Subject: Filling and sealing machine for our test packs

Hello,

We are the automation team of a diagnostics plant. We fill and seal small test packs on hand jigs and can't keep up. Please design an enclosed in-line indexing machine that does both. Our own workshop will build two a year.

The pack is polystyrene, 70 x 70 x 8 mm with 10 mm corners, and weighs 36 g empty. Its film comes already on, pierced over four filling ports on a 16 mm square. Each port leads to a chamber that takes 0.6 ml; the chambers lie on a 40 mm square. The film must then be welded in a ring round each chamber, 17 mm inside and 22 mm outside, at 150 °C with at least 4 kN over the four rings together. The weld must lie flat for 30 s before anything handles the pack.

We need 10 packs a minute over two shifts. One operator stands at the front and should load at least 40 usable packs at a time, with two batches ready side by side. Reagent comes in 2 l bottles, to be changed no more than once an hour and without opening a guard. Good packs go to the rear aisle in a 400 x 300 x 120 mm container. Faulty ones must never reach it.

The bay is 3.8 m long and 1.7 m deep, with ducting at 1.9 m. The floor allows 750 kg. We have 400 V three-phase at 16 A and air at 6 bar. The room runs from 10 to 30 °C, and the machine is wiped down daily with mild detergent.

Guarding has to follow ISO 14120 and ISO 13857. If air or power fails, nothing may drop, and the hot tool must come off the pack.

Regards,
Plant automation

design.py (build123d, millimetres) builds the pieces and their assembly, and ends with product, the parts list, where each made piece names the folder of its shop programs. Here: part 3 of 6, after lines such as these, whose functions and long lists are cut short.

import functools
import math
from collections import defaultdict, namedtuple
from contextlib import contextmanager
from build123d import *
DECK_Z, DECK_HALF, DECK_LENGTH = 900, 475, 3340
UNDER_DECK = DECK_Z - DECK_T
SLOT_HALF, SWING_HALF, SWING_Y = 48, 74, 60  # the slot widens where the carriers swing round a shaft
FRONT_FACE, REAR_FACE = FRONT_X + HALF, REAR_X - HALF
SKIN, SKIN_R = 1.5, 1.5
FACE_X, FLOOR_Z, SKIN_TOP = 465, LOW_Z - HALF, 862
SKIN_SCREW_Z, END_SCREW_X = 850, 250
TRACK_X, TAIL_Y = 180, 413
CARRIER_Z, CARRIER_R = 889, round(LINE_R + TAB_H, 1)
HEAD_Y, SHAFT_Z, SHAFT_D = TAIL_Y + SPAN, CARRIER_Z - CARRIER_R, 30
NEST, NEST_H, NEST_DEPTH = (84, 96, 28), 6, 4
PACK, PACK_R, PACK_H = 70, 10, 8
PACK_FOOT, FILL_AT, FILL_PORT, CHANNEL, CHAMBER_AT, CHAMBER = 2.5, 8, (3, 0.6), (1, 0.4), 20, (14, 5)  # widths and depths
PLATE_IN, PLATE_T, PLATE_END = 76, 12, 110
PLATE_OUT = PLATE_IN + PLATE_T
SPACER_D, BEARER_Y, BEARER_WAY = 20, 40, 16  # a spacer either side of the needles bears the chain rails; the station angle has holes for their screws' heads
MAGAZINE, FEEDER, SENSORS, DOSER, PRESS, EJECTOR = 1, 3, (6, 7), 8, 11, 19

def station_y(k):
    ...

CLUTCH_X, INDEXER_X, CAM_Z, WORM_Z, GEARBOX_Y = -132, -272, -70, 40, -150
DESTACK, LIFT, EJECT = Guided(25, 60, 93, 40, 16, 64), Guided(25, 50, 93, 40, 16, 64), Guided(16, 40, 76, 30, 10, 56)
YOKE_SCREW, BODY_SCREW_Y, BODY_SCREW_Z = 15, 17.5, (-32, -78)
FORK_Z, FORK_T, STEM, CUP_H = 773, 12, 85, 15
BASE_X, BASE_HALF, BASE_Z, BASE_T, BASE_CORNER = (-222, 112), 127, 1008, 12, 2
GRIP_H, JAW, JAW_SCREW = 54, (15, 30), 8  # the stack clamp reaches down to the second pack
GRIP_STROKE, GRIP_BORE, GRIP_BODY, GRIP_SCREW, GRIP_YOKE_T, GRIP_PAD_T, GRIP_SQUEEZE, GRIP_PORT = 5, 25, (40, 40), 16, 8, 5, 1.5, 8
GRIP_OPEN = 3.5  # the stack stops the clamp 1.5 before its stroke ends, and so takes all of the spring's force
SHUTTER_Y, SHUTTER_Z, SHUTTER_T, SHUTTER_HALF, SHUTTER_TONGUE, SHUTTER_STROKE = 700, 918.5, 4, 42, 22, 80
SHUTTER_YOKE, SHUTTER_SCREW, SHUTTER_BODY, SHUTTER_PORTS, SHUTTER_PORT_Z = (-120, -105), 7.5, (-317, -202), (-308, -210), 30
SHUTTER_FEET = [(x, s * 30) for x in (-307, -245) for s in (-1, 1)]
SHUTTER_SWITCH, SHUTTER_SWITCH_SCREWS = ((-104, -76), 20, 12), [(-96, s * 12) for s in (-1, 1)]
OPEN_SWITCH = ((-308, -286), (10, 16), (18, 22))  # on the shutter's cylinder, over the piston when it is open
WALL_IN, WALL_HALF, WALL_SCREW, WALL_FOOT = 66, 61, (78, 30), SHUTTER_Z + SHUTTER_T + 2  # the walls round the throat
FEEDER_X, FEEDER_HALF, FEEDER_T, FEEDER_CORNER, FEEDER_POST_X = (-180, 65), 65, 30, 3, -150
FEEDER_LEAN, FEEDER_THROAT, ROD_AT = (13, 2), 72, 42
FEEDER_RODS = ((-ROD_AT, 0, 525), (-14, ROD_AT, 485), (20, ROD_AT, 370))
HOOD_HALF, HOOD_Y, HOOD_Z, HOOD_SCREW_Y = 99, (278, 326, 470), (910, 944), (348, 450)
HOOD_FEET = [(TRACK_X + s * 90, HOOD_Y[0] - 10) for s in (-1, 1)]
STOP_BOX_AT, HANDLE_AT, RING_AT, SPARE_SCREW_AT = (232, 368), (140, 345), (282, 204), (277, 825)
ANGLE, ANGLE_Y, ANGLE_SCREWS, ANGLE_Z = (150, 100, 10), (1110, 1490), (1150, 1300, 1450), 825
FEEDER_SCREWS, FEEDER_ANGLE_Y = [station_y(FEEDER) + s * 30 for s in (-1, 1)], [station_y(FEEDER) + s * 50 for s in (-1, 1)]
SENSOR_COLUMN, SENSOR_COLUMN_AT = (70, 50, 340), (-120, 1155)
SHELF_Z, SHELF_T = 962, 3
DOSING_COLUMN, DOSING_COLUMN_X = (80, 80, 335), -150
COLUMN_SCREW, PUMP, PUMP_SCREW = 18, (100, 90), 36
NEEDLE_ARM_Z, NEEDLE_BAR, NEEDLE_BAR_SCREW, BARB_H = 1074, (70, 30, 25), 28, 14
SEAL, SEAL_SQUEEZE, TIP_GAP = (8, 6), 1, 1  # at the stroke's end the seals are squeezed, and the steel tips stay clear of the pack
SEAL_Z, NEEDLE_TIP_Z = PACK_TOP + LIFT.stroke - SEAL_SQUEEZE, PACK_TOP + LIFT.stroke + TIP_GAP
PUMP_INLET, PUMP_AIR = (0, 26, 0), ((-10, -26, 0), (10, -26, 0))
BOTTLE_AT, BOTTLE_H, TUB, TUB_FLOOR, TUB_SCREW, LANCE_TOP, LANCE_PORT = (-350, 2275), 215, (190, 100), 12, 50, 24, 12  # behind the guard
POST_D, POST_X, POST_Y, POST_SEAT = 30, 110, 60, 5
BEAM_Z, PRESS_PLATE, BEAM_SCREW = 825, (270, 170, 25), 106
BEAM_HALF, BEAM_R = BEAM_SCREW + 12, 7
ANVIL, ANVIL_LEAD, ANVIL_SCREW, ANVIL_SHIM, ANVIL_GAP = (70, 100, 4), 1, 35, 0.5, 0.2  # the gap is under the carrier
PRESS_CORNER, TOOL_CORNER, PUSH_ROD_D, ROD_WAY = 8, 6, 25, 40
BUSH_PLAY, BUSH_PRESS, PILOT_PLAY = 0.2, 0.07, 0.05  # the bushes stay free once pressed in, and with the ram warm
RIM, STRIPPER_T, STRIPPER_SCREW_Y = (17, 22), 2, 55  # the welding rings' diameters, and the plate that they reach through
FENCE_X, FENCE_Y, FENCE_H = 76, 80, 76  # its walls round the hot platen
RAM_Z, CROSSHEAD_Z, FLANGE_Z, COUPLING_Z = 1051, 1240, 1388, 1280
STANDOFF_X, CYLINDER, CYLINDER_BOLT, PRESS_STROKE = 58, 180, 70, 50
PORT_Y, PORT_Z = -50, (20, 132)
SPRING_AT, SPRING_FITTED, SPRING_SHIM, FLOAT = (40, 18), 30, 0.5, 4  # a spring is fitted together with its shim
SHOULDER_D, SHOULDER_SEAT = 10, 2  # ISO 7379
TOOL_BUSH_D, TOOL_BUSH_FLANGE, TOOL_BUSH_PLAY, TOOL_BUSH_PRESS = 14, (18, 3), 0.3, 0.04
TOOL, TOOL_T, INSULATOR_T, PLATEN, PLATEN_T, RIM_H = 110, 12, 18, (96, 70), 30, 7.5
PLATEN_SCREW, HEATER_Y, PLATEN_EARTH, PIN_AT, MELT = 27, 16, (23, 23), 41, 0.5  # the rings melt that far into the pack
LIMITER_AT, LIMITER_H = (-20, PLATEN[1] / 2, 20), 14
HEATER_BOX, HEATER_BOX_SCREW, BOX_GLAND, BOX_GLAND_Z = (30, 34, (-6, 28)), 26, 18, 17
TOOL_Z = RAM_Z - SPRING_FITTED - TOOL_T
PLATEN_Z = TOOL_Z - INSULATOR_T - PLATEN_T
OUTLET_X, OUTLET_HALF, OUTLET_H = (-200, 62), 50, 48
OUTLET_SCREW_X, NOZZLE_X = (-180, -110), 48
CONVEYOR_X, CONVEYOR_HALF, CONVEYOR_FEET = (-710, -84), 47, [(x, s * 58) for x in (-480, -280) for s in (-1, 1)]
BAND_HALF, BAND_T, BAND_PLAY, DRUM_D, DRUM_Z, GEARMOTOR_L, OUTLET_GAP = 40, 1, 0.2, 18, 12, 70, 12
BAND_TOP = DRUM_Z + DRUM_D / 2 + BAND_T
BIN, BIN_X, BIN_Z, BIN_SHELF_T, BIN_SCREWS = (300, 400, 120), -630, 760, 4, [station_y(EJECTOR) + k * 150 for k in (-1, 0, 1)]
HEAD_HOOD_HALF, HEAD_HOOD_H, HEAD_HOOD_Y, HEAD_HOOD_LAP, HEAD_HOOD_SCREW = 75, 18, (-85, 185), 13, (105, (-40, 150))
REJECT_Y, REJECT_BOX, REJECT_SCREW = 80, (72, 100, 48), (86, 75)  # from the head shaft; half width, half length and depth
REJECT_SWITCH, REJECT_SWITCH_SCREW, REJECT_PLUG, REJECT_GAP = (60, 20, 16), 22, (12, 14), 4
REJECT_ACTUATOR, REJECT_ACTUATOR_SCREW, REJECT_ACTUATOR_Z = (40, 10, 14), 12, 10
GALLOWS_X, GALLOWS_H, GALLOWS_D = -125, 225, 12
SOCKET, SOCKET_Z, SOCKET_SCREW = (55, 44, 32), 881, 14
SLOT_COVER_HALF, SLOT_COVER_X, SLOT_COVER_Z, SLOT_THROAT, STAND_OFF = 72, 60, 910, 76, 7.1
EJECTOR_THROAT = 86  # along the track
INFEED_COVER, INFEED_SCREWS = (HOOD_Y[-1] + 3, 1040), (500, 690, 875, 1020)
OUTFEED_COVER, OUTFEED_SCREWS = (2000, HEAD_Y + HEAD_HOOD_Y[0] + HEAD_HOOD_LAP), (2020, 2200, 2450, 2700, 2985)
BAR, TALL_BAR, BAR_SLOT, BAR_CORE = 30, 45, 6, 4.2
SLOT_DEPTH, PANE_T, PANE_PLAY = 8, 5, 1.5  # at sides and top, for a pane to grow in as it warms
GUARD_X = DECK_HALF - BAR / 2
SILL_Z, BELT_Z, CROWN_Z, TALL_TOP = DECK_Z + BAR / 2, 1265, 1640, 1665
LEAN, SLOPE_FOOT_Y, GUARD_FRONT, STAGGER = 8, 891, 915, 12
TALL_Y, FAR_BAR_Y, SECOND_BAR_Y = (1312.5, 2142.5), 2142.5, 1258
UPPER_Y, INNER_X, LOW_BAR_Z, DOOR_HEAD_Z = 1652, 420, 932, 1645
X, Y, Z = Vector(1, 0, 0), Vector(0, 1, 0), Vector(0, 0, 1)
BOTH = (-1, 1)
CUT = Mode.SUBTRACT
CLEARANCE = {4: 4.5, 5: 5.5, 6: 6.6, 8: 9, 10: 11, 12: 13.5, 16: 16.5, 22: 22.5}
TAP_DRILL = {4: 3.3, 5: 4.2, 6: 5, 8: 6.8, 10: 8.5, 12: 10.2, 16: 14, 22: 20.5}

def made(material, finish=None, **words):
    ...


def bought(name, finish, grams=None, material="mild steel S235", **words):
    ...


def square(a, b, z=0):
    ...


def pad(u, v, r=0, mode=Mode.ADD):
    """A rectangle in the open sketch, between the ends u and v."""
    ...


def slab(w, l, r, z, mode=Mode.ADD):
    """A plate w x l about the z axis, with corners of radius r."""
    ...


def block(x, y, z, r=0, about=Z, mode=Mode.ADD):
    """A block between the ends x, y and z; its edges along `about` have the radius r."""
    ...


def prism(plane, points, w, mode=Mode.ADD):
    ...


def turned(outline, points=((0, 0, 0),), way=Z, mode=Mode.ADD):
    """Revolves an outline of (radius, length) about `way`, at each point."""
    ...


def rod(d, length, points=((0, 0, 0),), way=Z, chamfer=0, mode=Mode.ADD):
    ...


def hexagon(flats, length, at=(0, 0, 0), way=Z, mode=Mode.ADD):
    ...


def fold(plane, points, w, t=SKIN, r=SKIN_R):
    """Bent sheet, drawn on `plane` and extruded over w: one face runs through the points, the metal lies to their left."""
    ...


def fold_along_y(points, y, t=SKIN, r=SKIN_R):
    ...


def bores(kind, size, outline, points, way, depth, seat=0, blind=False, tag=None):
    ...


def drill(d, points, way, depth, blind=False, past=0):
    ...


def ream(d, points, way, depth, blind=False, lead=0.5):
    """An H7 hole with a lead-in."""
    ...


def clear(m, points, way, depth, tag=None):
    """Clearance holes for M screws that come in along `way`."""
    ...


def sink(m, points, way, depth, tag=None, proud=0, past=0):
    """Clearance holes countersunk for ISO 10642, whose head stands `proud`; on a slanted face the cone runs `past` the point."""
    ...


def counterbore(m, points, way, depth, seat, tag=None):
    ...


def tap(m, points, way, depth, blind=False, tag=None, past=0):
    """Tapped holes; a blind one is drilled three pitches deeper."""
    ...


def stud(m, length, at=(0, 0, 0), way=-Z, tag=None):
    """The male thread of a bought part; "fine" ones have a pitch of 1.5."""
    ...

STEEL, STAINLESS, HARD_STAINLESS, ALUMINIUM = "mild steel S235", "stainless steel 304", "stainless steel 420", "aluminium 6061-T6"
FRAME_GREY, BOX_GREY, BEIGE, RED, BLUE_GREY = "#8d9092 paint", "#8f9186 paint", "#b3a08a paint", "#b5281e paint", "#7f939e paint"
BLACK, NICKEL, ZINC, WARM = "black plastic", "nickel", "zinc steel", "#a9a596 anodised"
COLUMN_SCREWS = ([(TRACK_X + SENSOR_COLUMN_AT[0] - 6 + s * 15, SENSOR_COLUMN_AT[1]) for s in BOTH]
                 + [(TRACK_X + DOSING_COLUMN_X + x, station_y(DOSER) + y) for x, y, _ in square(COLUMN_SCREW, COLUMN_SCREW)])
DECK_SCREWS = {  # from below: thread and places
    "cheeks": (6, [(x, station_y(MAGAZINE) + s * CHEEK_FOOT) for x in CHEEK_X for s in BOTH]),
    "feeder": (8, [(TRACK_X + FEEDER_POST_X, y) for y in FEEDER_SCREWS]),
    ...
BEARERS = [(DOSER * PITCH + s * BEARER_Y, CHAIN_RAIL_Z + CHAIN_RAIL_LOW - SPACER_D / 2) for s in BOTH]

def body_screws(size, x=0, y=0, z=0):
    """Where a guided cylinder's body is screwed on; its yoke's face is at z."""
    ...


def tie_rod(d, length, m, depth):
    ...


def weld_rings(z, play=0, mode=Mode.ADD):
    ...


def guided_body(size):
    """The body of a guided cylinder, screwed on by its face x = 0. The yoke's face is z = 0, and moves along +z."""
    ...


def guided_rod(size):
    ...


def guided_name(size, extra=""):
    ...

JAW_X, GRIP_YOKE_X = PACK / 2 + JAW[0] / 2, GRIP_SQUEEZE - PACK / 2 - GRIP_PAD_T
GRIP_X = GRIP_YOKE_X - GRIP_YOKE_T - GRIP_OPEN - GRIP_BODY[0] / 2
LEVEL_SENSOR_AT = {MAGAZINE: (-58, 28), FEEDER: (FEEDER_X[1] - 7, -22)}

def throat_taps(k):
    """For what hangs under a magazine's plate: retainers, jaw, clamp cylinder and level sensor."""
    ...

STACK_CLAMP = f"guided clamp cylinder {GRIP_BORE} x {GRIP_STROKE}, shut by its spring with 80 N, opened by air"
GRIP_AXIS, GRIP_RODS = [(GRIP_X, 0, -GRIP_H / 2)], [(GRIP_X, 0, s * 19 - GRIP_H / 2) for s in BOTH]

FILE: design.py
@bought(STACK_CLAMP, "#3b3d3e anodised", 170, ALUMINIUM)
def make_clamp_cylinder():
    """The escapement: it holds the stack from the second pack up, with 56 N of friction against the 22 of a full magazine.
    It opens only while the cup is up, and lets the stack down onto it by one pack. Without air it stays shut."""
    l, w = GRIP_BODY
    with BuildPart() as part:
        block((GRIP_X - l / 2, GRIP_X + l / 2), w / 2, (-GRIP_H, 0), 3)
        rod(GRIP_BORE, (-GRIP_OPEN, 8 + GRIP_STROKE - GRIP_OPEN), GRIP_AXIS, X, mode=CUT)
        rod(10.06, l / 2, GRIP_AXIS, X, mode=CUT)
        rod(6.06, (-l / 2, l / 2), GRIP_RODS, X, mode=CUT)
        rod(9, (l / 2, l / 2 + GRIP_PORT), GRIP_AXIS, -X)
        clear(4, [(GRIP_X, s * GRIP_SCREW, -GRIP_H) for s in BOTH], Z, GRIP_H)
    return part.part


@bought(STACK_CLAMP, "chrome", 80)
def make_clamp_yoke():
    back = GRIP_YOKE_X - GRIP_YOKE_T
    with BuildPart() as part:
        block((back, GRIP_YOKE_X), JAW[1] / 2, (-GRIP_H, -2), 2, X)
        rod(GRIP_BORE - 0.1, 8, GRIP_AXIS, X)
        rod(10, back - GRIP_X, GRIP_AXIS, X)
        rod(6, (GRIP_OPEN - GRIP_BODY[0] / 2, back - GRIP_X), GRIP_RODS, X)
    return part.part


@bought("self-adhesive pad 30 x 50 x 5, skinned sponge rubber, 75 kPa at 30 %", "black rubber", material="foam")
def make_clamp_pad():
    """Gives 1.5 under the clamp, so it grips a narrow pack between two wide ones too."""
    with BuildPart() as part:
        block((0, GRIP_PAD_T), JAW[1] / 2, (-GRIP_H, -4), 2, X)
    return part.part


@made(ALUMINIUM, "#3b3d3e anodised")
def make_stack_jaw():
    """The clamp presses the stack against it."""
    with BuildPart() as part:
        slab(*JAW, 0, (-GRIP_H, 0))
        clear(4, [(0, s * JAW_SCREW, -GRIP_H) for s in BOTH], Z, GRIP_H / 2)
        drill(CLEARANCE[4], [(0, s * JAW_SCREW, 0) for s in BOTH], -Z, GRIP_H / 2)
    return part.part


SHUTTER_SCREWS = [(sum(SHUTTER_YOKE) / 2, s * SHUTTER_SCREW) for s in BOTH]


@made("aluminium 5052-H32", "#3b3d3e anodised")
def make_shutter():
    """The interlocked guard of both throats, 3.5 above the slot cover. It opens only in the dwell, and the index gets torque only while it is proved shut:
    a finger or a pack in a throat stops it short."""
    with BuildPart() as part:
        with BuildSketch() as outline:
            pad(SHUTTER_HALF, (station_y(MAGAZINE) - SHUTTER_HALF - SHUTTER_Y, station_y(FEEDER) + SHUTTER_HALF - SHUTTER_Y))
            pad((SHUTTER_YOKE[0], 0), SHUTTER_TONGUE)
            fillet(outline.vertices(), 5)
        extrude(amount=SHUTTER_T)
        clear(4, [(*p, SHUTTER_T) for p in SHUTTER_SCREWS], -Z, SHUTTER_T)
    return part.part


SHUTTER_SLIDE = f"ball-guided air cylinder 10 x {SHUTTER_STROKE} with buffers and one switch, bears 12 N m"
SLIDE_AXIS, SLIDE_RODS = [(0, 0, 9)], [(0, s * 16, 9) for s in BOTH]
SLIDE_PISTON = (SHUTTER_BODY[1] - 20, SHUTTER_BODY[1] - 10)


@bought(SHUTTER_SLIDE, "#3b3d3e anodised", 240, ALUMINIUM)
def make_shutter_cylinder():
    """It gives 47 N at 6 bar; ISO 14120 allows a powered guard 75. A cup rises only once its switch reports the shutter open."""
    with BuildPart() as part:
        block(SHUTTER_BODY, SHUTTER_TONGUE + 2, (0, 18), 2)
        block((SHUTTER_BODY[0], SHUTTER_FEET[-1][0] + 10), SHUTTER_FEET[-1][1] + 6, (0, 3), 2)
        rod(9, (18, SHUTTER_PORT_Z), [(x, 0, 0) for x in SHUTTER_PORTS])  # throttle fittings
        block(*OPEN_SWITCH)
        rod(10, (SLIDE_PISTON[0] - SHUTTER_STROKE, SLIDE_PISTON[1]), SLIDE_AXIS, X, mode=CUT)
        rod(4.06, (SLIDE_PISTON[0], SHUTTER_BODY[1]), SLIDE_AXIS, X, mode=CUT)
        rod(8.06, SHUTTER_BODY, SLIDE_RODS, X, mode=CUT)
        clear(5, [(*p, 3) for p in SHUTTER_FEET], -Z, 3)
    return part.part


@bought(SHUTTER_SLIDE, "chrome", 140)
def make_shutter_yoke():
    top = SHUTTER_Z - DECK_Z
    with BuildPart() as part:
        block(SHUTTER_YOKE, SHUTTER_TONGUE, (1, top), 2)
        rod(9.9, SLIDE_PISTON, SLIDE_AXIS, X)
        rod(4, (SLIDE_PISTON[0], SHUTTER_YOKE[0]), SLIDE_AXIS, X)
        rod(8, (SHUTTER_BODY[0] + SHUTTER_STROKE, SHUTTER_YOKE[0]), SLIDE_RODS, X)
        tap(4, [(*p, top) for p in SHUTTER_SCREWS], -Z, 10, blind=True)
    return part.part


@bought("inductive safety switch 24 V, two channels, on within 2 mm and surely off beyond 4", "#2b2d30 plastic", 40, "PBT-GF30")
def make_shutter_switch():
    """Faces the shutter's yoke, 1 away when it is shut."""
    x, half, high = SHUTTER_SWITCH
    with BuildPart() as part:
        block(x, half, (0, high), 2)
        sink(5, [(*p, high) for p in SHUTTER_SWITCH_SCREWS], -Z, high)
    return part.part


FEEDER_TILT = Rot(-FEEDER_LEAN[0], -FEEDER_LEAN[1], 0)
ROD_D, ROD_SEAT, ROD_PLAY, RODS_WAY = 10, 22, 0.1, Plane(FEEDER_TILT).z_dir
SKIRT_X, SKIRT_FOOT, SKIRT_SCREWS, SKIRT_SCREW_Z = (-95, FEEDER_X[1] + 0.5), 917, (-60, 40), 10


def rod_foot(x, y):
    """Where a feeder rod stands on the floor of its seat."""
    axis = (FEEDER_TILT * Pos(x, y, 0)).position
    return axis + RODS_WAY * ((FEEDER_T - axis.Z) / RODS_WAY.Z - ROD_SEAT)


ROD_FEET = [rod_foot(x, y) for x, y, _ in FEEDER_RODS]


@made(ALUMINIUM, WARM)
def make_feeder_plate():
    """The throat's walls run on from the rods, with a step of 1 for a pack's 2.5 sloping foot, and end centred over the nest."""
    with BuildPart() as part:
        block(FEEDER_X, FEEDER_HALF, (0, FEEDER_T), FEEDER_CORNER)
        with BuildSketch(Plane(FEEDER_TILT)):
            RectangleRounded(FEEDER_THROAT, FEEDER_THROAT, PACK_R)
        extrude(amount=2 * FEEDER_T, both=True, mode=CUT)
        rod(ROD_D + ROD_PLAY, FEEDER_T, ROD_FEET, RODS_WAY, mode=CUT)
        counterbore(8, [(FEEDER_POST_X, y - station_y(FEEDER), FEEDER_T) for y in FEEDER_SCREWS], -Z, FEEDER_T, 9)
        throat_taps(FEEDER)
        for s in BOTH:
            tap(4, [(x, s * FEEDER_HALF, SKIRT_SCREW_Z) for x in SKIRT_SCREWS], Y * -s, 9, blind=True)
    return part.part


@made(ALUMINIUM, WARM)
def make_feeder_post():
    high = BASE_Z - DECK_Z
    with BuildPart() as part:
        block(25, FEEDER_HALF - 5, (0, high))
        for z, way in ((0, Z), (high, -Z)):
            tap(8, [(0, y - station_y(FEEDER), z) for y in FEEDER_SCREWS], way, 20, blind=True)
    return part.part


@made("hardened shaft steel", NICKEL)
def make_long_rod():
    with BuildPart() as part:
        rod(ROD_D, FEEDER_RODS[0][2], chamfer=0.5)
    return part.part


@made("hardened shaft steel", NICKEL)
def make_middle_rod():
    with BuildPart() as part:
        rod(ROD_D, FEEDER_RODS[1][2], chamfer=0.5)
    return part.part


@made("hardened shaft steel", NICKEL)
def make_short_rod():
    with BuildPart() as part:
        rod(ROD_D, FEEDER_RODS[2][2], chamfer=0.5)
    return part.part


def skirt_screws(s):
    clear(4, [(x, s * (FEEDER_HALF + SKIN), SKIRT_SCREW_Z) for x in SKIRT_SCREWS], Y * -s, SKIN)


@made("aluminium 5052-H32", WARM)
def make_feeder_skirt():
    """With the back and the post it walls the throat in; the shutter passes under its near side."""
    (end, x), y = SKIRT_X, LEVEL_SENSOR_AT[FEEDER][1]
    with BuildPart() as part:
        fold(Plane.XY, [(x, FEEDER_HALF), (x, -FEEDER_HALF), (end, -FEEDER_HALF)], (SKIRT_FOOT - BASE_Z, FEEDER_T))
        block((x, x + SKIN), (y - 8, y + 8), (-74, 2), 3, X, CUT)
        block((end, SHUTTER_HALF + 3), (-FEEDER_HALF - SKIN, -FEEDER_HALF), (SKIRT_FOOT - BASE_Z, WALL_FOOT - BASE_Z), mode=CUT)
        skirt_screws(-1)
    return part.part


@made("aluminium 5052-H32", WARM)
def make_feeder_back():
    """Steps over the slot cover, and is screwed to the feeder plate's edge."""
    end, y = FEEDER_POST_X + 15, (FEEDER_HALF, FEEDER_HALF + SKIN)
    with BuildPart() as part:
        block((end, FEEDER_X[1]), y, (SKIRT_FOOT - BASE_Z, FEEDER_T))
        block((end, -SLOT_COVER_HALF - 2), y, (DECK_Z + 2 - BASE_Z, SKIRT_FOOT - BASE_Z))
        skirt_screws(1)
    return part.part


@bought("diffuse light sensor 24 V PNP for stack low, M4 stud", "#c8281e plastic", 25, "ABS")
def make_level_sensor():
    """One at each magazine, on an input of the controller: with seven packs left it stops destacking, finishes the packs on the chain, and calls for a refill."""
    with BuildPart() as part:
        rod(14, (-72, 0), chamfer=1)
        stud(4, 6, way=Z)
    return part.part


HOOD_LINE = [(y - TAIL_Y, z - DECK_Z) for y, z in ((HOOD_Y[0] - 18, HOOD_Z[0]), (HOOD_Y[0], HOOD_Z[0]), (HOOD_Y[1], HOOD_Z[1]), (HOOD_Y[2], HOOD_Z[1]))]
HOOD_TOP = HOOD_Z[1] - DECK_Z
HOOD_LIP = 6  # above the deck
STOP_BOX_SCREW, HANDLE_HALF = 24, 38

@made("steel DC01", "#b0a690 paint")
def make_tail_hood():
    """Covers the carriers where they come up round the tail shaft; its lip keeps fingers from the sprockets."""
    with BuildPart() as part:
        fold(Plane.YZ, [*HOOD_LINE, (HOOD_LINE[-1][0], HOOD_LIP)], HOOD_HALF + 0.5)
        clear(5, [(s * (HOOD_HALF - 5), y - TAIL_Y, HOOD_TOP + SKIN) for s in BOTH for y in HOOD_SCREW_Y], -Z, SKIN, "deck")
        clear(5, [(x - TRACK_X, y - TAIL_Y, HOOD_LINE[0][1] + SKIN) for x, y in HOOD_FEET], -Z, SKIN, "feet")
        clear(5, [(x - TRACK_X + s * half, y - TAIL_Y, HOOD_TOP) for (x, y), half in ((STOP_BOX_AT, STOP_BOX_SCREW), (HANDLE_AT, HANDLE_HALF)) for s in BOTH], Z, SKIN, "parts")
    return part.part


@made(ALUMINIUM, "#3b3d3e anodised")
def make_hood_cheek():
    (_, _), (y1, z1), (y2, z2), (y3, _) = HOOD_LINE
    with BuildPart() as part:
        prism(Plane.YZ, [(y1 + 3, 0), (y3 - 2, 0), (y3 - 2, z2), (y2 + 3, z2), (y1 + 3, z1)], 5)
        clear(5, [(0, y - TAIL_Y, z2) for y in HOOD_SCREW_Y], -Z, z2)
    return part.part


@bought("bar handle 76 centres, M5", "#85878a paint", 60, ALUMINIUM)
def make_hood_handle():
    with BuildPart() as part:
        rod(12, 26, [(s * HANDLE_HALF, 0, 0) for s in BOTH])
        rod(16, (-HANDLE_HALF - 10, HANDLE_HALF + 10), [(0, 0, 26)], X, chamfer=2)
        tap(5, [(s * HANDLE_HALF, 0, 0) for s in BOTH], Z, 10, blind=True)
    return part.part


STOP_BOX, STOP_GLAND_Z = "stop station 72 x 80 for one 22.5 button, with cable gland and brass inserts", 14


@bought(STOP_BOX, "#202123 plastic", 70, "PC")
def make_stop_box_base():
    with BuildPart() as part:
        block(36, 40, (0, 26), 8)
        rod(24, (36, 62), [(0, 0, STOP_GLAND_Z)], -Y, chamfer=3)
        block(33, 37, (9, 26), 5, mode=CUT)
        rod(6.2, (30, 62), [(0, 0, STOP_GLAND_Z)], -Y, mode=CUT)
        tap(5, [(s * STOP_BOX_SCREW, 0, 0) for s in BOTH], Z, 8)
    return part.part


@bought(STOP_BOX, "#f09a28 plastic", 50, "PC")
def make_stop_box_lid():
    with BuildPart() as part:
        block(36, 40, (0, 30), 8)
        chamfer(part.edges().group_by(Axis.Z)[-1], 4)
        block(33, 37, (0, 24), 5, mode=CUT)
        clear(22, [(0, 0, 30)], -Z, 6)
    return part.part


@bought("emergency stop button 22.5, mushroom 38, two NC contacts", "#d02028 plastic", 60, "PA6")
def make_stop_button():
    with BuildPart() as part:
        stud(22, 16)
        block(7, 7, (-45, -16))  # contact block
        turned([(0, 0), (15, 0), (15, 8), (17.5, 12), (17.5, 28), (19, 32), (19, 42), (15, 46), (0, 47)])
    return part.part




def angle(length, plate_screws, column_screws):
    """Carries what stands on the deck from the rear track plate."""
    (y0, y1), (wide, high, t) = length, ANGLE
    prism(Plane.XZ, [(0, 0), (-wide, 0), (-wide, -t), (-t, -t), (-t, -high), (0, -high)], (y0 - y1, 0))
    clear(8, [(-t, y - y0, ANGLE_Z - UNDER_DECK) for y in plate_screws], X, t, "plate")
    clear(8, [(x - TRACK_X + PLATE_OUT, y - y0, -t) for x, y in column_screws], Z, t, "columns")


@made(ALUMINIUM)
def make_station_angle():
    with BuildPart() as part:
        angle(ANGLE_Y, ANGLE_SCREWS, COLUMN_SCREWS)
        drill(BEARER_WAY, [(-ANGLE[2], TAIL_Y + y - ANGLE_Y[0], SHAFT_Z + z - UNDER_DECK) for y, z in BEARERS], X, ANGLE[2])
    return part.part


@made(ALUMINIUM)
def make_feeder_angle():
    with BuildPart() as part:
        angle(FEEDER_ANGLE_Y, FEEDER_SCREWS, DECK_SCREWS["feeder"][1])
    return part.part


SHELF_SCREW_Z, READER_Y = (28, 52), sum(station_y(k) for k in SENSORS) / 2


@made(ALUMINIUM, "#a3a3a0 anodised")
def make_sensor_column():
    w, l, h = SENSOR_COLUMN
    with BuildPart() as part:
        block(w / 2, l / 2, (0, h))
        tap(8, [(x - TRACK_X - SENSOR_COLUMN_AT[0], 0, 0) for x, _ in COLUMN_SCREWS[:2]], Z, 20, blind=True)
        tap(6, [(w / 2, 0, SHELF_Z - DECK_Z + z) for z in SHELF_SCREW_Z], -X, 14, blind=True)
    return part.part


@made("aluminium 5052-H32")
def make_sensor_shelf():
    back, y0 = SENSOR_COLUMN_AT[0] + SENSOR_COLUMN[0] / 2, SENSOR_COLUMN_AT[1]
    spots = [station_y(SENSORS[0]) - y0, READER_Y - y0, station_y(SENSORS[1]) - y0]
    with BuildPart() as part:
        fold_along_y([(back, 66), (back, 0), (back + 40, 0)], 25, SHELF_T, SHELF_T)
        block((back + 12, 38), (-25, spots[-1] + 24), (0, SHELF_T), 4)
        clear(6, [(back + SHELF_T, 0, z) for z in SHELF_SCREW_Z], -X, SHELF_T)
        drill(14, [(0, y, 0) for y in spots], Z, SHELF_T)
        clear(4, [(s * 18, y, 0) for y in spots for s in BOTH], Z, SHELF_T)
    return part.part


def sensor_foot():
    rod(12, 3, mode=CUT)  # lens
    tap(4, [(s * 18, 0, 0) for s in BOTH], Z, 7, blind=True)


@bought("diffuse light sensor 24 V PNP with brass inserts", "#e2b23a plastic", 45, "PBT-GF30")
def make_pack_sensor():
    with BuildPart() as part:
        block(26, 14, (0, 26), 4)
        chamfer(part.edges().group_by(Axis.Z)[-1], 3.5)
        rod(10, (26, 38), [(0, 0, 12)], -X)
        sensor_foot()
    return part.part


@bought("code reader 24 V with brass inserts", "#1e2226 plastic", 160, "ABS")
def make_code_reader():
    with BuildPart() as part:
        block(36, 30, (0, 28), 3)
        rod(10, (36, 48), [(0, 0, 12)], -X)
        sensor_foot()
    return part.part


JUNCTION_PORTS = [(x, z) for x in (-42, -14, 14, 42) for z in (70, 115)]


@bought("sensor junction box, 8 x M12, 24 V, with brass inserts", "#7b7d7c plastic", 520, "PC")
def make_junction_box():
    with BuildPart() as part:
        block(65, 25, (0, 155), 4)
        rod(14, (25, 39), [(x, 0, z) for x, z in JUNCTION_PORTS], Y)
        tap(5, [(s * 45, 0, 0) for s in BOTH], Z, 10, blind=True)
    return part.part


LIFT_X = DOSING_COLUMN_X + DOSING_COLUMN[0] / 2
PUMP_ARM_T, PUMP_PORT = 15, 22
PUMP_PORT_Z = DECK_Z + DOSING_COLUMN[2] + PUMP_ARM_T - PUMP_PORT


@made(ALUMINIUM, "#34373a anodised")
def make_dosing_column():
    w, l, h = DOSING_COLUMN
    with BuildPart() as part:
        block(w / 2, l / 2, (0, h))
        tap(8, square(COLUMN_SCREW, COLUMN_SCREW), Z, 20, blind=True)
        tap(8, square(COLUMN_SCREW, COLUMN_SCREW, h), -Z, 20, blind=True)
        tap(6, [(w / 2, y, NEEDLE_ARM_Z - DECK_Z - z) for _, y, z in body_screws(LIFT)], -X, 14, blind=True)
    return part.part


@bought(guided_name(LIFT, ", pilot check valve"), "#55585b paint", 820, ALUMINIUM)
def make_lift_cylinder():
    with BuildPart() as part:
        guided_body(LIFT)
    return part.part


@bought(guided_name(LIFT, ", pilot check valve"), "chrome", 560)
def make_lift_yoke():
    with BuildPart() as part:
        guided_rod(LIFT)
    return part.part


@made(ALUMINIUM)
def make_needle_arm():
    yoke = LIFT_X + LIFT.thick / 2
    with BuildPart() as part:
        block((yoke - 16, NEEDLE_BAR[0] / 2 + 5), 28, (-FORK_T, 0), 5)
        slab(NEEDLE_BAR[1], NEEDLE_BAR[1], 4, (-FORK_T, 0), CUT)
        clear(6, [(yoke, s * YOKE_SCREW, -FORK_T) for s in BOTH], Z, FORK_T)
        clear(5, [(s * NEEDLE_BAR_SCREW, 0, 0) for s in BOTH], -Z, FORK_T)
    return part.part


@made("stainless steel 316")
def make_needle_bar():
    """Each needle has its own straight passage, from its own piston of the pump."""
    l, w, h = NEEDLE_BAR
    with BuildPart() as part:
        block(l / 2, w / 2, (0, h))
        for z, way in ((0, Z), (h, -Z)):
            drill(TAP_DRILL[5], square(FILL_AT, FILL_AT, z), way, h / 2)
            tap(5, square(FILL_AT, FILL_AT, z), way, 7)
        tap(5, [(s * NEEDLE_BAR_SCREW, 0, h) for s in BOTH], -Z, 8.5, blind=True)
    return part.part


@bought("dosing needle 4 x 79 with M5 hub, sealing ring, collar and 2 mm tip", "chrome", 10, "stainless steel 316")
def make_needle():
    hub = NEEDLE_ARM_Z - FORK_T - NEEDLE_BAR[2]
    length, collar = hub - NEEDLE_TIP_Z, hub - SEAL_Z - SEAL[1]
    with BuildPart() as part:
        stud(5, 5, way=Z)
        hexagon(8, (0, 10), way=-Z)
        rod(4, collar, way=-Z)
        rod(SEAL[0], (collar - 2, collar), way=-Z)
        rod(2, length, way=-Z)
        rod(1.2, (-length, 5), mode=CUT)
    return part.part


@bought("silicone sealing nose 8 x 6, 40 Shore A, for a 2 mm tip", "#d9d4c8 plastic", material="silicone")
def make_needle_seal():
    """Presses on the film round a filling port with 14 N, so that the pump's pressure reaches the channel."""
    with BuildPart() as part:
        rod(*SEAL)
        rod(1.7, SEAL[1], mode=CUT)
    return part.part


@bought("hose barb M5 with sealing ring, for 4 mm tube", "chrome", material="stainless steel 316")
def make_hose_barb():
    with BuildPart() as part:
        stud(5, 6)
        hexagon(8, (0, 5))
        rod(4, (5, BARB_H))
        rod(2.5, (-6, BARB_H), mode=CUT)
    return part.part


@made(ALUMINIUM, "#34373a anodised")
def make_pump_arm():
    with BuildPart() as part:
        block((DOSING_COLUMN_X - DOSING_COLUMN[0] / 2, PUMP[0] / 2), PUMP[0] / 2, (0, PUMP_ARM_T), 5)
        clear(8, [(DOSING_COLUMN_X + x, y, z) for x, y, z in square(COLUMN_SCREW, COLUMN_SCREW, PUMP_ARM_T)], -Z, PUMP_ARM_T)
        clear(6, square(PUMP_SCREW, PUMP_SCREW), Z, PUMP_ARM_T)
        drill(70, [(0, 0, 0)], Z, PUMP_ARM_T)
    return part.part


@bought("air-driven dosing pump, four pistons of 0.1 to 1 ml, each with its own valves and suck-back", "#a5a8a6 paint", 2600, "stainless steel 316")
def make_dosing_pump():
    w, h = PUMP
    with BuildPart() as part:
        block(w / 2, w / 2, (0, h), 2)
        rod(9, PUMP_PORT, [*square(FILL_AT, FILL_AT), PUMP_INLET, *PUMP_AIR], -Z)
        tap(6, square(PUMP_SCREW, PUMP_SCREW), Z, 14, blind=True)
        tap(8, [(0, 0, h)], -Z, 30, blind=True)
    return part.part


@bought("stroke screw M8 with ball knob 30 and lock collar", BLACK, 60, "PA6")
def make_stroke_screw():
    with BuildPart() as part:
        stud(8, 24)
        rod(26, 16, chamfer=3)
        rod(12, (16, 32))
        with Locations((0, 0, 44)):
            Sphere(15)
    return part.part


@bought("spill tub 2.3 l with two M5 inserts", "#d9dbd8 plastic", material="HDPE")
def make_spill_tub():
    d, h = TUB
    with BuildPart() as part:
        rod(d, h)
        rod(d - 6, (TUB_FLOOR, h), mode=CUT)
        tap(5, [(0, s * TUB_SCREW, 0) for s in BOTH], Z, 7, blind=True)
    return part.part


@bought("reagent bottle 2 l, full", "#e8e8e0 plastic", 2100, "HDPE", prop=True)
def make_bottle():
    with BuildPart() as part:
        turned([(0, 0), (62, 0), (66, 5), (66, 160), (24, 190), (24, BOTTLE_H), (22, BOTTLE_H), (22, 189), (64, 159), (64, 6), (61, 2), (0, 2)])
    return part.part


@bought("suction lance with vented cap and float switch 24 V", "#3f6fb5 plastic", 90, "PP")
def make_suction_lance():
    """Its switch stops the cycle before the pump draws air."""
    with BuildPart() as part:
        turned([(0, 0), (24.3, 0), (24.3, -15), (28, -15), (28, 8), (0, 8)])
        rod(12, BOTTLE_H - 6, way=-Z)
        rod(26, (BOTTLE_H - 40, BOTTLE_H - 16), way=-Z, chamfer=2)  # float
        rod(10, (8, LANCE_TOP), [(0, s * LANCE_PORT, 0) for s in BOTH])
    return part.part



POSTS = square(POST_X, POST_Y)
ANVIL_H = CARRIER_Z - ANVIL_GAP - ANVIL_SHIM - BEAM_Z - PRESS_PLATE[2]
POST_FOOT = BEAM_Z + PRESS_PLATE[2] - POST_SEAT
BUSH_D, PILOT_D, ROD_PILOT, FLANGE_T = 38, 20, 4, 20


def seats(d, points, way, depth):
    """Bored seats, H7, with a lead-in."""
    bores("seat", d, [(d / 2 + 0.5, 0), (d / 2, 0.5), (d / 2, depth)], points, way, depth, 0.5)


@made(STEEL, NICKEL)
def make_anvil_beam():
    """Passes between the chain's runs; its shoulders space the track plates."""
    w, l, t = PRESS_PLATE
    with BuildPart() as part:
        block(w / 2, BEAM_HALF, (0, t))
        for i, j, _ in square(1, 1):
            block((i * PLATE_IN, i * w), (j * l / 2, j * l), (0, t), BEAM_R, mode=CUT)
        seats(POST_D, [(x, y, t) for x, y, _ in POSTS], -Z, POST_SEAT)
        clear(12, POSTS, Z, t - POST_SEAT)
        tap(8, [(0, s * ANVIL_SCREW, t) for s in BOTH], -Z, t)
        for side in BOTH:
            tap(8, [(side * PLATE_IN, s * BEAM_SCREW, t / 2) for s in BOTH], X * -side, 20, blind=True)
    return part.part


@made(HARD_STAINLESS)
def make_anvil():
    with BuildPart() as part:
        slab(*ANVIL, (0, ANVIL_H))
        chamfer(part.edges().group_by(Axis.Z)[-1], ANVIL_LEAD)
        counterbore(8, [(0, s * ANVIL_SCREW, ANVIL_H) for s in BOTH], -Z, ANVIL_H, 10)
    return part.part


@made(STAINLESS)
def make_anvil_shim():
    """Its gauge is chosen at assembly, for the gap under the carriers."""
    with BuildPart() as part:
        slab(*ANVIL, (0, ANVIL_SHIM))
        clear(8, [(0, s * ANVIL_SCREW, ANVIL_SHIM) for s in BOTH], -Z, ANVIL_SHIM)
    return part.part


@made(STAINLESS)
def make_stripper_plate():
    """A pack that clings to the rings meets it after 3, still in its nest, and drops back. Its three walls keep a hand that clears a jam from the hot platen."""
    bend = 2 * STRIPPER_T
    with BuildPart() as part:
        fold(Plane.YZ, [(-FENCE_Y, FENCE_H), (-FENCE_Y, 0), (FENCE_Y, 0), (FENCE_Y, FENCE_H)], FENCE_X - bend, STRIPPER_T, STRIPPER_T)
        fold_along_y([(0, 0), (FENCE_X, 0), (FENCE_X, FENCE_H)], FENCE_Y - bend, STRIPPER_T, STRIPPER_T)
        drill(RIM[1] + 4, square(CHAMBER_AT, CHAMBER_AT), Z, STRIPPER_T)
        drill(13, [(s * PIN_AT, s * PIN_AT, 0) for s in BOTH], Z, STRIPPER_T)
        clear(5, square(SLOT_COVER_X, STRIPPER_SCREW_Y, STRIPPER_T), -Z, STRIPPER_T)
    return part.part


@made("hardened shaft steel", "chrome")
def make_press_post():
    length = CROSSHEAD_Z + POST_SEAT - POST_FOOT
    with BuildPart() as part:
        tie_rod(POST_D, length, 12, 28)
    return part.part


@made(STEEL, NICKEL)
def make_crosshead():
    w, l, t = PRESS_PLATE
    with BuildPart() as part:
        slab(w, l, PRESS_CORNER, (0, t))
        rod(ROD_WAY, t, mode=CUT)
        seats(POST_D, POSTS, Z, POST_SEAT)
        clear(12, [(x, y, t) for x, y, _ in POSTS], -Z, t - POST_SEAT, "posts")
        clear(12, [(s * STANDOFF_X, 0, 0) for s in BOTH], Z, t, "stand-offs")
    return part.part


@made(ALUMINIUM)
def make_ram_plate():
    w, l, t = PRESS_PLATE
    with BuildPart() as part:
        slab(w, l, PRESS_CORNER, (0, t))
        seats(BUSH_D, [(x, y, t) for x, y, _ in POSTS], -Z, t)
        seats(PILOT_D, [(0, 0, t)], -Z, ROD_PILOT + 0.5)
        clear(12, [(0, 0, 0)], Z, t - ROD_PILOT - 0.5)
        seats(TOOL_BUSH_D, square(*SPRING_AT, t), -Z, t)
    return part.part


@made("phosphor bronze")
def make_ram_bush():
    bore, seat = (POST_D + BUSH_PLAY) / 2, (BUSH_D + BUSH_PRESS) / 2
    with BuildPart() as part:
        turned([(bore + 0.5, 4), (bore, 3.5), (bore, -35.5), (bore + 0.5, -36), (seat - 1, -36), (seat, -35), (seat, 0), (22, 0), (22, 4)])
    return part.part


@made("phosphor bronze")
def make_tool_bush():
    """A shoulder screw slides in it with 0.17 a side, against 0.05 of error in the two bored patterns, and the tool can rock flat onto the pack."""
    (flange, t), bore, seat, low = TOOL_BUSH_FLANGE, (SHOULDER_D + TOOL_BUSH_PLAY) / 2, (TOOL_BUSH_D + TOOL_BUSH_PRESS) / 2, -PRESS_PLATE[2]
    with BuildPart() as part:
        turned([(bore + 0.3, t), (bore, t - 0.3), (bore, low + 0.3), (bore + 0.3, low), (seat - 0.3, low), (seat, low + 1), (seat, 0), (flange / 2, 0), (flange / 2, t)])
    return part.part


@made("steel C45", NICKEL)
def make_push_rod():
    length = COUPLING_Z - RAM_Z - PRESS_PLATE[2] + ROD_PILOT
    with BuildPart() as part:
        rod(PUSH_ROD_D, (ROD_PILOT, length), chamfer=0.5)
        rod(PILOT_D - PILOT_PLAY, ROD_PILOT + 1, chamfer=0.5)
        tap(12, [(0, 0, 0)], Z, 32, blind=True)
        tap(16, [(0, 0, length)], -Z, 28, blind=True)
    return part.part


STOP_COLLAR = SPRING_FITTED - FLOAT


@made("steel C45", NICKEL)
def make_stop_collar():
    """The tool plate meets it before the springs go solid."""
    with BuildPart() as part:
        rod(32, STOP_COLLAR, chamfer=0.5)
        counterbore(12, [(0, 0, 0)], Z, STOP_COLLAR, 13)
    return part.part


@made("steel C45", NICKEL)
def make_stand_off():
    with BuildPart() as part:
        tie_rod(25, FLANGE_Z - CROSSHEAD_Z - PRESS_PLATE[2], 12, 28)
    return part.part


@made(STEEL, BLUE_GREY)
def make_cylinder_flange():
    with BuildPart() as part:
        slab(CYLINDER, CYLINDER, PRESS_CORNER, (0, FLANGE_T))
        seats(56, [(0, 0, FLANGE_T)], -Z, FLANGE_T)
        counterbore(12, [(s * STANDOFF_X, 0, FLANGE_T) for s in BOTH], -Z, FLANGE_T, 12.5)
        tap(12, square(CYLINDER_BOLT, CYLINDER_BOLT, FLANGE_T), -Z, FLANGE_T)
    return part.part


PRESS_CYLINDER = "double-acting short-stroke air cylinder 160 x 50 with two switches and spring return, 410 to 730 N"
PISTON_Z, CYLINDER_H = (104, 134), 148


@bought(PRESS_CYLINDER, BLUE_GREY, 8200, ALUMINIUM)
def make_press_cylinder():
    """Its built-in spring gives 730 N with the ram down and 410 with it up, against 120 N of weight:
    whenever the air is vented it lifts the hot platen off the pack, and keeps it up without a check valve."""
    a = CYLINDER / 2
    with BuildPart() as part:
        block(a, a, (0, 42), 8)
        block(a - 6, a - 6, (42, 102), 18)
        block(a, a, (102, CYLINDER_H), 8)
        rod(100, (CYLINDER_H - 2, CYLINDER_H + 6), chamfer=1)
        rod(55.9, (-53, 2), chamfer=2)  # rod guide and wiper
        turned([(0, 0), (12, 0), (12, 22), (9, 22), (9, 40), (7, 42), (7, 54), (0, 54)], [(-a, PORT_Y, z) for z in PORT_Z], -X)
        rod(8, 22, [(-a - 31, PORT_Y, z) for z in PORT_Z])  # throttle screws
        block((-a + 2, -a + 6), 4, (46, 98))  # end switches
        rod(160, (PISTON_Z[0] - PRESS_STROKE, PISTON_Z[1]), mode=CUT)
        rod(25.06, (-53, PISTON_Z[0]), mode=CUT)
        counterbore(12, square(CYLINDER_BOLT, CYLINDER_BOLT, CYLINDER_H), -Z, CYLINDER_H, 6)
    return part.part


COUPLING_H = 40


@bought(PRESS_CYLINDER, "#5a5d60 paint", 2300, "steel C45")
def make_press_piston():
    low = COUPLING_Z + COUPLING_H - FLANGE_Z - FLANGE_T
    with BuildPart() as part:
        rod(159.9, PISTON_Z)
        rod(25, (low, PISTON_Z[0]))
        stud(16, 20, (0, 0, low))
    return part.part


@bought("floating rod coupling M16", "blackened steel", 220)
def make_rod_coupling():
    with BuildPart() as part:
        rod(33, 28, chamfer=2)
        hexagon(27, (28, COUPLING_H))
        stud(16, 22)
        tap(16, [(0, 0, COUPLING_H)], -Z, 22, blind=True)
    return part.part


@bought("shoulder screw ISO 7379 10 x 60, M8", "blackened steel", material="alloy steel 42CrMo4")
def make_shoulder_screw():
    length = TOOL_BUSH_FLANGE[1] + PRESS_PLATE[2] + SPRING_FITTED + SHOULDER_SEAT
    with BuildPart() as part:
        rod(16, 7, chamfer=0.6)
        rod(SHOULDER_D - 0.04, length, way=-Z)
        stud(8, 13, (0, 0, -length))
        hexagon(5, (2.5, 7), mode=CUT)
    return part.part


@bought("die spring ISO 10243 20 x 32, 224 N/mm, free length 32", "#d8b020 paint", 32, "spring steel")
def make_die_spring():
    with BuildPart() as part:
        turned([(5.3, 0), (10, 0), (10, SPRING_FITTED - SPRING_SHIM), (5.3, SPRING_FITTED - SPRING_SHIM)])
    return part.part


@made(STAINLESS)
def make_spring_shim():
    """Lies between ram plate and spring, and adds to its preload, so that even soft springs weld with 4.3 kN."""
    with BuildPart() as part:
        rod(20, SPRING_SHIM)
        rod(10.6, SPRING_SHIM, mode=CUT)
    return part.part


@made(STEEL, NICKEL)
def make_tool_plate():
    with BuildPart() as part:
        slab(TOOL, TOOL, TOOL_CORNER, (0, TOOL_T))
        seats(SHOULDER_D, square(*SPRING_AT, TOOL_T), -Z, SHOULDER_SEAT)
        tap(8, square(*SPRING_AT, TOOL_T - SHOULDER_SEAT), -Z, TOOL_T - SHOULDER_SEAT)
        ream(6, [(s * PIN_AT, s * PIN_AT, 0) for s in BOTH], Z, TOOL_T)
        tap(6, [(0, s * PLATEN_SCREW, TOOL_T) for s in BOTH], -Z, TOOL_T)
        tap(4, [(-TOOL / 2, s * HEATER_BOX_SCREW, TOOL_T / 2) for s in BOTH], X, 7, blind=True)
    return part.part


@made("phenolic laminate", "#a02c38 plastic")
def make_insulator():
    with BuildPart() as part:
        slab(TOOL, TOOL, TOOL_CORNER, (0, INSULATOR_T))
        clear(6, [(0, s * PLATEN_SCREW, INSULATOR_T) for s in BOTH], -Z, INSULATOR_T)
        drill(10, [(s * PIN_AT, s * PIN_AT, INSULATOR_T) for s in BOTH], -Z, INSULATOR_T)
        drill(10, square(*SPRING_AT, INSULATOR_T), -Z, 4, blind=True)  # room for the shoulder screws' ends
    return part.part


HEATER_Z, HEATER_L = 12, 76


@made(ALUMINIUM, "#3c4340 paint")
def make_platen():
    """Four raised rings, coated with PTFE, weld the film round the chambers and across their channels. It comes off from below for cleaning."""
    with BuildPart() as part:
        slab(*PLATEN, TOOL_CORNER, (0, PLATEN_T))
        weld_rings((-RIM_H, 0))
        counterbore(6, [(0, s * PLATEN_SCREW, 0) for s in BOTH], Z, PLATEN_T, 7)
        ream(8, [(-PLATEN[0] / 2, s * HEATER_Y, HEATER_Z) for s in BOTH], X, HEATER_L + 1, blind=True)
        tap(6, [(-PLATEN[0] / 2, 0, HEATER_Z)], X, 14, blind=True)
        tap(5, [(0, s * HEATER_Y, PLATEN_T) for s in BOTH], -Z, PLATEN_T - HEATER_Z - 3)
        tap(5, [(-PLATEN[0] / 2, *PLATEN_EARTH)], X, 8, blind=True)
        tap(4, [LIMITER_AT], -Y, 7, blind=True)
    return part.part


PIN_STOP, PIN_ROOT = TOOL_Z - PLATEN_Z + RIM_H + NEST_H - NEST_DEPTH + PACK_H - MELT, 0.5
SHANK, PIN_TIP = 6.03 / 2, 4.85 / 2
PIN = [(0, TOOL_T), (2.5, TOOL_T), (SHANK, TOOL_T - 1), (SHANK, 0), (4.5, 0), (4.5, -PIN_STOP), (PIN_TIP, -PIN_STOP), (PIN_TIP, -PIN_STOP - 3), (0.5, -PIN_STOP - 9), (0, -PIN_STOP - 9)]


@made(HARD_STAINLESS)
def make_locating_pin():
    """Sits in the cool tool plate, clear of the platen. Its point finds a floating carrier's bush from 2.5 off; its shoulder sets the depth of the weld, and keeps the rings off an empty nest."""
    with BuildPart() as part:
        turned(PIN)
        fillet([e for e in part.edges().filter_by(GeomType.CIRCLE) if any(math.dist((e.radius, e.arc_center.Z), root) < 0.01 for root in (PIN[3], PIN[6]))], PIN_ROOT)
    return part.part


@bought("cartridge heater 8 x 80, 230 V 250 W", STAINLESS, 25, STAINLESS)
def make_heater():
    with BuildPart() as part:
        rod(7.98, (-HEATER_L, 4), chamfer=0.5)
    return part.part


@bought("screw-in thermal cut-out M4, 230 V 10 A, opens at 190 deg C, reset by hand", "#e4e4e0 plastic", 10, "PBT-GF30")
def make_thermal_cut_out():
    with BuildPart() as part:
        stud(4, 6)
        hexagon(16, (0, 3))
        rod(15, (3, LIMITER_H))
    return part.part


@bought("insulated terminal box 68 x 34 x 30 with ceramic terminals and three strain-relief glands", "#8b8f94 plastic", 80, "PBT-GF30")
def make_heater_box():
    """Rides on the cool tool plate: the platen's leads end in it and never bend, and drag-chain cables take the stroke."""
    deep, half, z = HEATER_BOX
    with BuildPart() as part:
        block((-deep, 0), half, z, 3, X)
        rod(13, (deep - 2, deep + BOX_GLAND), [(0, k * HEATER_Y, BOX_GLAND_Z) for k in (-1, 0, 1)], -X, chamfer=2)
        clear(4, [(-deep, s * HEATER_BOX_SCREW, TOOL_T / 2) for s in BOTH], X, deep)
    return part.part


@bought("screw-in Pt100 probe M6", STAINLESS, material=STAINLESS)
def make_probe():
    with BuildPart() as part:
        stud(6, 12)
        hexagon(10, (0, 6))
        rod(5, (6, 14))
    return part.part


@bought("pressure regulator G1/4 with gauge and reverse flow, 0.5 to 3.2 bar", "#3b4046 paint", 260, "zinc")
def make_regulator():
    with BuildPart() as part:
        block(20, 22, (0, 38), 4)
        rod(28, (38, 74), chamfer=3)
        rod(36, (20, 36), [(0, 0, 20)], X, chamfer=2)
        rod(13, (22, 34), [(s * 9, 0, 26) for s in BOTH], Y)
        tap(5, [(0, s * 14, 0) for s in BOTH], Z, 9, blind=True)
    return part.part




def hat(half, high, foot):
    return [(-half - foot, 0), (-half, 0), (-half, high), (half, high), (half, 0), (half + foot, 0)]


@made("aluminium 5052-H32", "#f0f0ee paint")
def make_outlet_hood():
    """The air jet slides the lifted pack onto the conveyor in it. Its front is shut; its rear lip leaves a slot of 12, 165 from the throat (ISO 13857 asks 100)."""
    with BuildPart() as part:
        fold(Plane.YZ, hat(OUTLET_HALF, OUTLET_H, 24), OUTLET_X)
        fold_along_y([(NOZZLE_X, OUTLET_H), (OUTLET_X[1] + 4, OUTLET_H), (OUTLET_X[1] + 4, 18)], OUTLET_HALF - 3)
        fold_along_y([(OUTLET_X[0] - 4, BAND_TOP + OUTLET_GAP), (OUTLET_X[0] - 4, OUTLET_H), (OUTLET_SCREW_X[0], OUTLET_H)], OUTLET_HALF - 3)
        block((-SWING_HALF, OUTLET_X[1]), OUTLET_HALF + 24, (0, 16), mode=CUT)
        clear(5, [(x, s * (OUTLET_HALF + 14), SKIN) for x in OUTLET_SCREW_X for s in BOTH], -Z, SKIN)
        clear(8, [(NOZZLE_X, 0, OUTLET_H)], Z, SKIN)
    return part.part


@bought("flat-jet air nozzle with throttle screw and M8 bulkhead stem", "#3f6fb5 plastic", 15, "acetal (POM)")
def make_nozzle():
    with BuildPart() as part:
        block(7, 16, (-24, 0), 2)
        block((-7, -3), 13, (-20, -18.5), mode=CUT)
        stud(8, 16, way=Z)
    return part.part


CONVEYOR = "miniature conveyor 80 x 650 with infeed plate, side guides and geared DC motor 24 V 6 W"


def band(out, half, mode=Mode.ADD):
    """The shape round both drums, `out` beyond them."""
    with BuildSketch(Plane.XZ) as outline:
        with Locations((sum(CONVEYOR_X) / 2, DRUM_Z)):
            SlotCenterToCenter(CONVEYOR_X[1] - CONVEYOR_X[0], DRUM_D + 2 * out)
    extrude(outline.sketch, amount=half, both=True, mode=mode)


@bought(CONVEYOR, ALUMINIUM, 1700, ALUMINIUM)
def make_conveyor_bed():
    """Takes the pack 3 under the ejector's pad, and carries it across the deck to the bin."""
    (head, tail), inner, mouth = CONVEYOR_X, BAND_HALF + BAND_PLAY, -SLOT_THROAT / 2
    drum = [(head, 0, DRUM_Z)]
    with BuildPart() as part:
        for s in BOTH:
            block((head - 18, mouth), (s * inner, s * CONVEYOR_HALF), (0, BAND_TOP + 10))
        block((-SLOT_COVER_HALF - 2, mouth), CONVEYOR_HALF, (0, 16), mode=CUT)
        block((tail + 11, mouth), inner, (BAND_TOP - 2, BAND_TOP))  # infeed plate
        block((head + 12, tail), inner, (6, BAND_TOP - BAND_T))
        rod(DRUM_D, (-inner, inner), [(tail, 0, DRUM_Z)], Y)
        rod(32, (CONVEYOR_HALF, CONVEYOR_HALF + GEARMOTOR_L), drum, -Y)
        rod(8.06, (-CONVEYOR_HALF - 10, CONVEYOR_HALF), drum, Y, mode=CUT)
        for x, y in CONVEYOR_FEET:
            block((x - 12, x + 12), (math.copysign(CONVEYOR_HALF, y), y + math.copysign(9, y)), (0, 3))
        clear(5, [(*p, 3) for p in CONVEYOR_FEET], -Z, 3)
    return part.part


@bought(CONVEYOR, "chrome", 170)
def make_conveyor_drum():
    with BuildPart() as part:
        rod(DRUM_D - 0.1, (-BAND_HALF - BAND_PLAY / 2, BAND_HALF + BAND_PLAY / 2), way=Y, chamfer=0.5)
        rod(8, (-CONVEYOR_HALF - 9, CONVEYOR_HALF), way=Y, chamfer=0.5)
    return part.part


@bought(CONVEYOR, "#e8e8e0 plastic", 120, "PVC")
def make_conveyor_belt():
    with BuildPart() as part:
        band(BAND_T, BAND_HALF)
        band(0, BAND_HALF, CUT)
    return part.part


@made("aluminium 5052-H32")
def make_bin_shelf():
    """Hangs on the rear top rail; its window leaves the motor's vents free."""
    t, lip, motor = BIN_SHELF_T, BIN_X - BIN[0] / 2 - 8 - REAR_FACE, HEAD_Y + GEARBOX_Y - station_y(EJECTOR)
    with BuildPart() as part:
        fold_along_y([(-t, SKIN_TOP - BIN_Z), (-t, 0), (lip, 0), (lip, 25)], BIN[1] / 2 - 2, t, t + 1)
        block((-t, 0), (motor - 78, motor + 78), (22, 62), 5, X, CUT)
        clear(5, [(-t, y - station_y(EJECTOR), SKIN_SCREW_Z - BIN_Z) for y in BIN_SCREWS], X, t)
    return part.part


@bought("Euro container 400 x 300 x 120", "#8b8f94 plastic", 900, "PP")
def make_bin():
    w, l, h = BIN
    with BuildPart() as part:
        slab(w, l, 15, (0, h))
        slab(w - 6, l - 6, 12, (3, h), CUT)
    return part.part


@made(STAINLESS)
def make_head_hood():
    """Covers the carriers where they go down round the head shaft. Its far end is shut; its near end laps over the slot cover, with 3 all round."""
    (half, rows), end = HEAD_HOOD_SCREW, HEAD_HOOD_Y[1]
    with BuildPart() as part:
        fold_along_y(hat(HEAD_HOOD_HALF, HEAD_HOOD_H, half + 10 - HEAD_HOOD_HALF), HEAD_HOOD_Y)
        fold(Plane.YZ, [(rows[1], HEAD_HOOD_H), (end + 4, HEAD_HOOD_H), (end + 4, 2)], HEAD_HOOD_HALF - 2)
        clear(5, [(s * half, y, SKIN) for s in BOTH for y in rows], -Z, SKIN)
    return part.part


@made(STAINLESS)
def make_reject_box():
    """Screwed under the drive cover. A pack whose dose or weld was cut short is not ejected, and falls into it as its carrier turns over the head shaft."""
    half, end, deep = REJECT_BOX
    with BuildPart() as part:
        fold_along_y(hat(half, deep, REJECT_SCREW[0] + 10 - half), end)
        fold(Plane.YZ, [(-end - 3, 2), (-end - 3, deep), (end + 3, deep), (end + 3, 2)], half - 2)
        clear(5, square(*REJECT_SCREW, SKIN), -Z, SKIN)
        clear(4, [(s * REJECT_ACTUATOR_SCREW, end + 3, REJECT_ACTUATOR_Z) for s in BOTH], Y, SKIN)
    return part.part


@bought("coded safety switch 24 V, two channels, M12 plug, on within 6 mm and surely off beyond 20", "#2b2d30 plastic", 60, "PBT-GF30")
def make_reject_switch():
    """Screwed under the drive cover, with its plug inside. It stops the machine while the reject box is off."""
    l, w, h = REJECT_SWITCH
    with BuildPart() as part:
        block(l / 2, w / 2, (-h, 0), 2)
        rod(*REJECT_PLUG)
        clear(5, [(s * REJECT_SWITCH_SCREW, 0, -h) for s in BOTH], Z, h)
    return part.part


@bought("coded actuator for the safety switch, with two brass inserts", "#c8202c plastic", 12, "PBT-GF30")
def make_reject_actuator():
    """Its screws are reached only from inside the reject box."""
    l, w, h = REJECT_ACTUATOR
    with BuildPart() as part:
        block(l / 2, (0, w), h / 2, 2, Y)
        tap(4, [(s * REJECT_ACTUATOR_SCREW, 0, 0) for s in BOTH], Y, 6, blind=True)
    return part.part


def slot_cover(length, screws, throats, throat_length=SLOT_THROAT):
    """Lies over the moving carriers. Packs pass through its throats, which the shutter or the outlet hood guards."""
    y0, y1 = length
    block(SLOT_COVER_HALF, (0, y1 - y0), (0, PANE_T), 4)
    for k in throats:
        block(SLOT_THROAT / 2, [station_y(k) - y0 + s * throat_length / 2 for s in BOTH], (0, PANE_T), PACK_R, mode=CUT)
    clear(5, [(s * SLOT_COVER_X, y - y0, PANE_T) for s in BOTH for y in screws], -Z, PANE_T)


@made("PC", "clear")
def make_infeed_cover():
    with BuildPart() as part:
        slot_cover(INFEED_COVER, INFEED_SCREWS, (MAGAZINE, FEEDER))
    return part.part


@made("PC", "clear")
def make_outfeed_cover():
    with BuildPart() as part:
        slot_cover(OUTFEED_COVER, OUTFEED_SCREWS, (EJECTOR,), EJECTOR_THROAT)
        drill(8, [(0, station_y(EJECTOR + 1) + EYE_Y - OUTFEED_COVER[0], PANE_T)], -Z, PANE_T)  # the outlet sensor looks through it
    return part.part

def cover_strip(length, screws):
    """Lies over the stand-offs, and shuts the gap under a slot cover's edge."""
    (y0, y1), high = length, SLOT_COVER_Z - DECK_Z
    block(SLOT_COVER_HALF - SLOT_COVER_X, (0, y1 - y0), (0, high), 4)
    drill(7.5, [(0, y - y0, high) for y in screws], -Z, high)


@made("acrylic", "clear")
def make_infeed_strip():
    with BuildPart() as part:
        cover_strip(INFEED_COVER, INFEED_SCREWS)
    return part.part


@made("acrylic", "clear")
def make_outfeed_strip():
    with BuildPart() as part:
        cover_strip(OUTFEED_COVER, OUTFEED_SCREWS)
    return part.part


GALLOWS_R, GALLOWS_REACH, GALLOWS_FOOT, EYE_Y = 36, 35 - GALLOWS_X, SOCKET_Z - SOCKET[2] / 2 - DECK_Z, 16


@made(ALUMINIUM)
def make_gallows_socket():
    """Holds the gallows from the rear track plate, under the deck."""
    (l, w, h), x = SOCKET, GALLOWS_X + PLATE_OUT
    with BuildPart() as part:
        block((-l, 0), w / 2, h / 2)
        drill(GALLOWS_D + 0.1, [(x, 0, h / 2)], -Z, h)
        tap(8, [(-l, 0, 0)], X, l + x - 3)
        clear(6, [(-l, s * SOCKET_SCREW, 0) for s in BOTH], X, l)
    return part.part


@made(STAINLESS)
def make_gallows():
    with BuildPart() as part:
        with BuildLine(Plane.XZ) as path:
            FilletPolyline((0, GALLOWS_FOOT), (0, GALLOWS_H), (GALLOWS_REACH, GALLOWS_H), radius=GALLOWS_R)
        with BuildSketch(Plane.XY.offset(GALLOWS_FOOT)):
            Circle(GALLOWS_D / 2)
        sweep(path=path.line)
    return part.part


@bought("light sensor M12 24 V in a clamp for 12 mm rod", "#5a4a3a plastic", 70, "PBT-GF30")
def make_outlet_sensor():
    with BuildPart() as part:
        block(11, (-11, 26), 11, 3)
        rod(12, (-30, 26), [(0, EYE_Y, 0)])
        rod(GALLOWS_D, (-11, 11), way=X, mode=CUT)
    return part.part


# ---------------------------------------------------------------- guard

PROFILE, PANE = "aluminium 6063-T6", "PC"
TILT, LEANING = math.tan(math.radians(LEAN)), Z.rotate(Axis.X, -LEAN)
SLOPE_LENGTH = (BELT_Z - BAR / 2 - DECK_Z) * math.hypot(1, TILT)
SILL_START = SLOPE_FOOT_Y + BAR / 2 * (TILT + math.hypot(1, TILT))
FRONT_BAR_Y, UPPER_START, UPPER_POST_Y = GUARD_FRONT + BAR / 2, UPPER_Y - BAR / 2, UPPER_Y + STAGGER
LEFT_END, NEAR_END, INNER_END = FAR_BAR_Y - BAR / 2, TALL_Y[0] - TALL_BAR / 2, FAR_BAR_Y + BAR / 2
INNER_START, BETWEEN = SECOND_BAR_Y + BAR / 2, GUARD_X - BAR / 2
DOOR_Y, END_TAP, ROOF_Z = sum(TALL_Y) / 2, 20, BELT_Z + BAR / 2
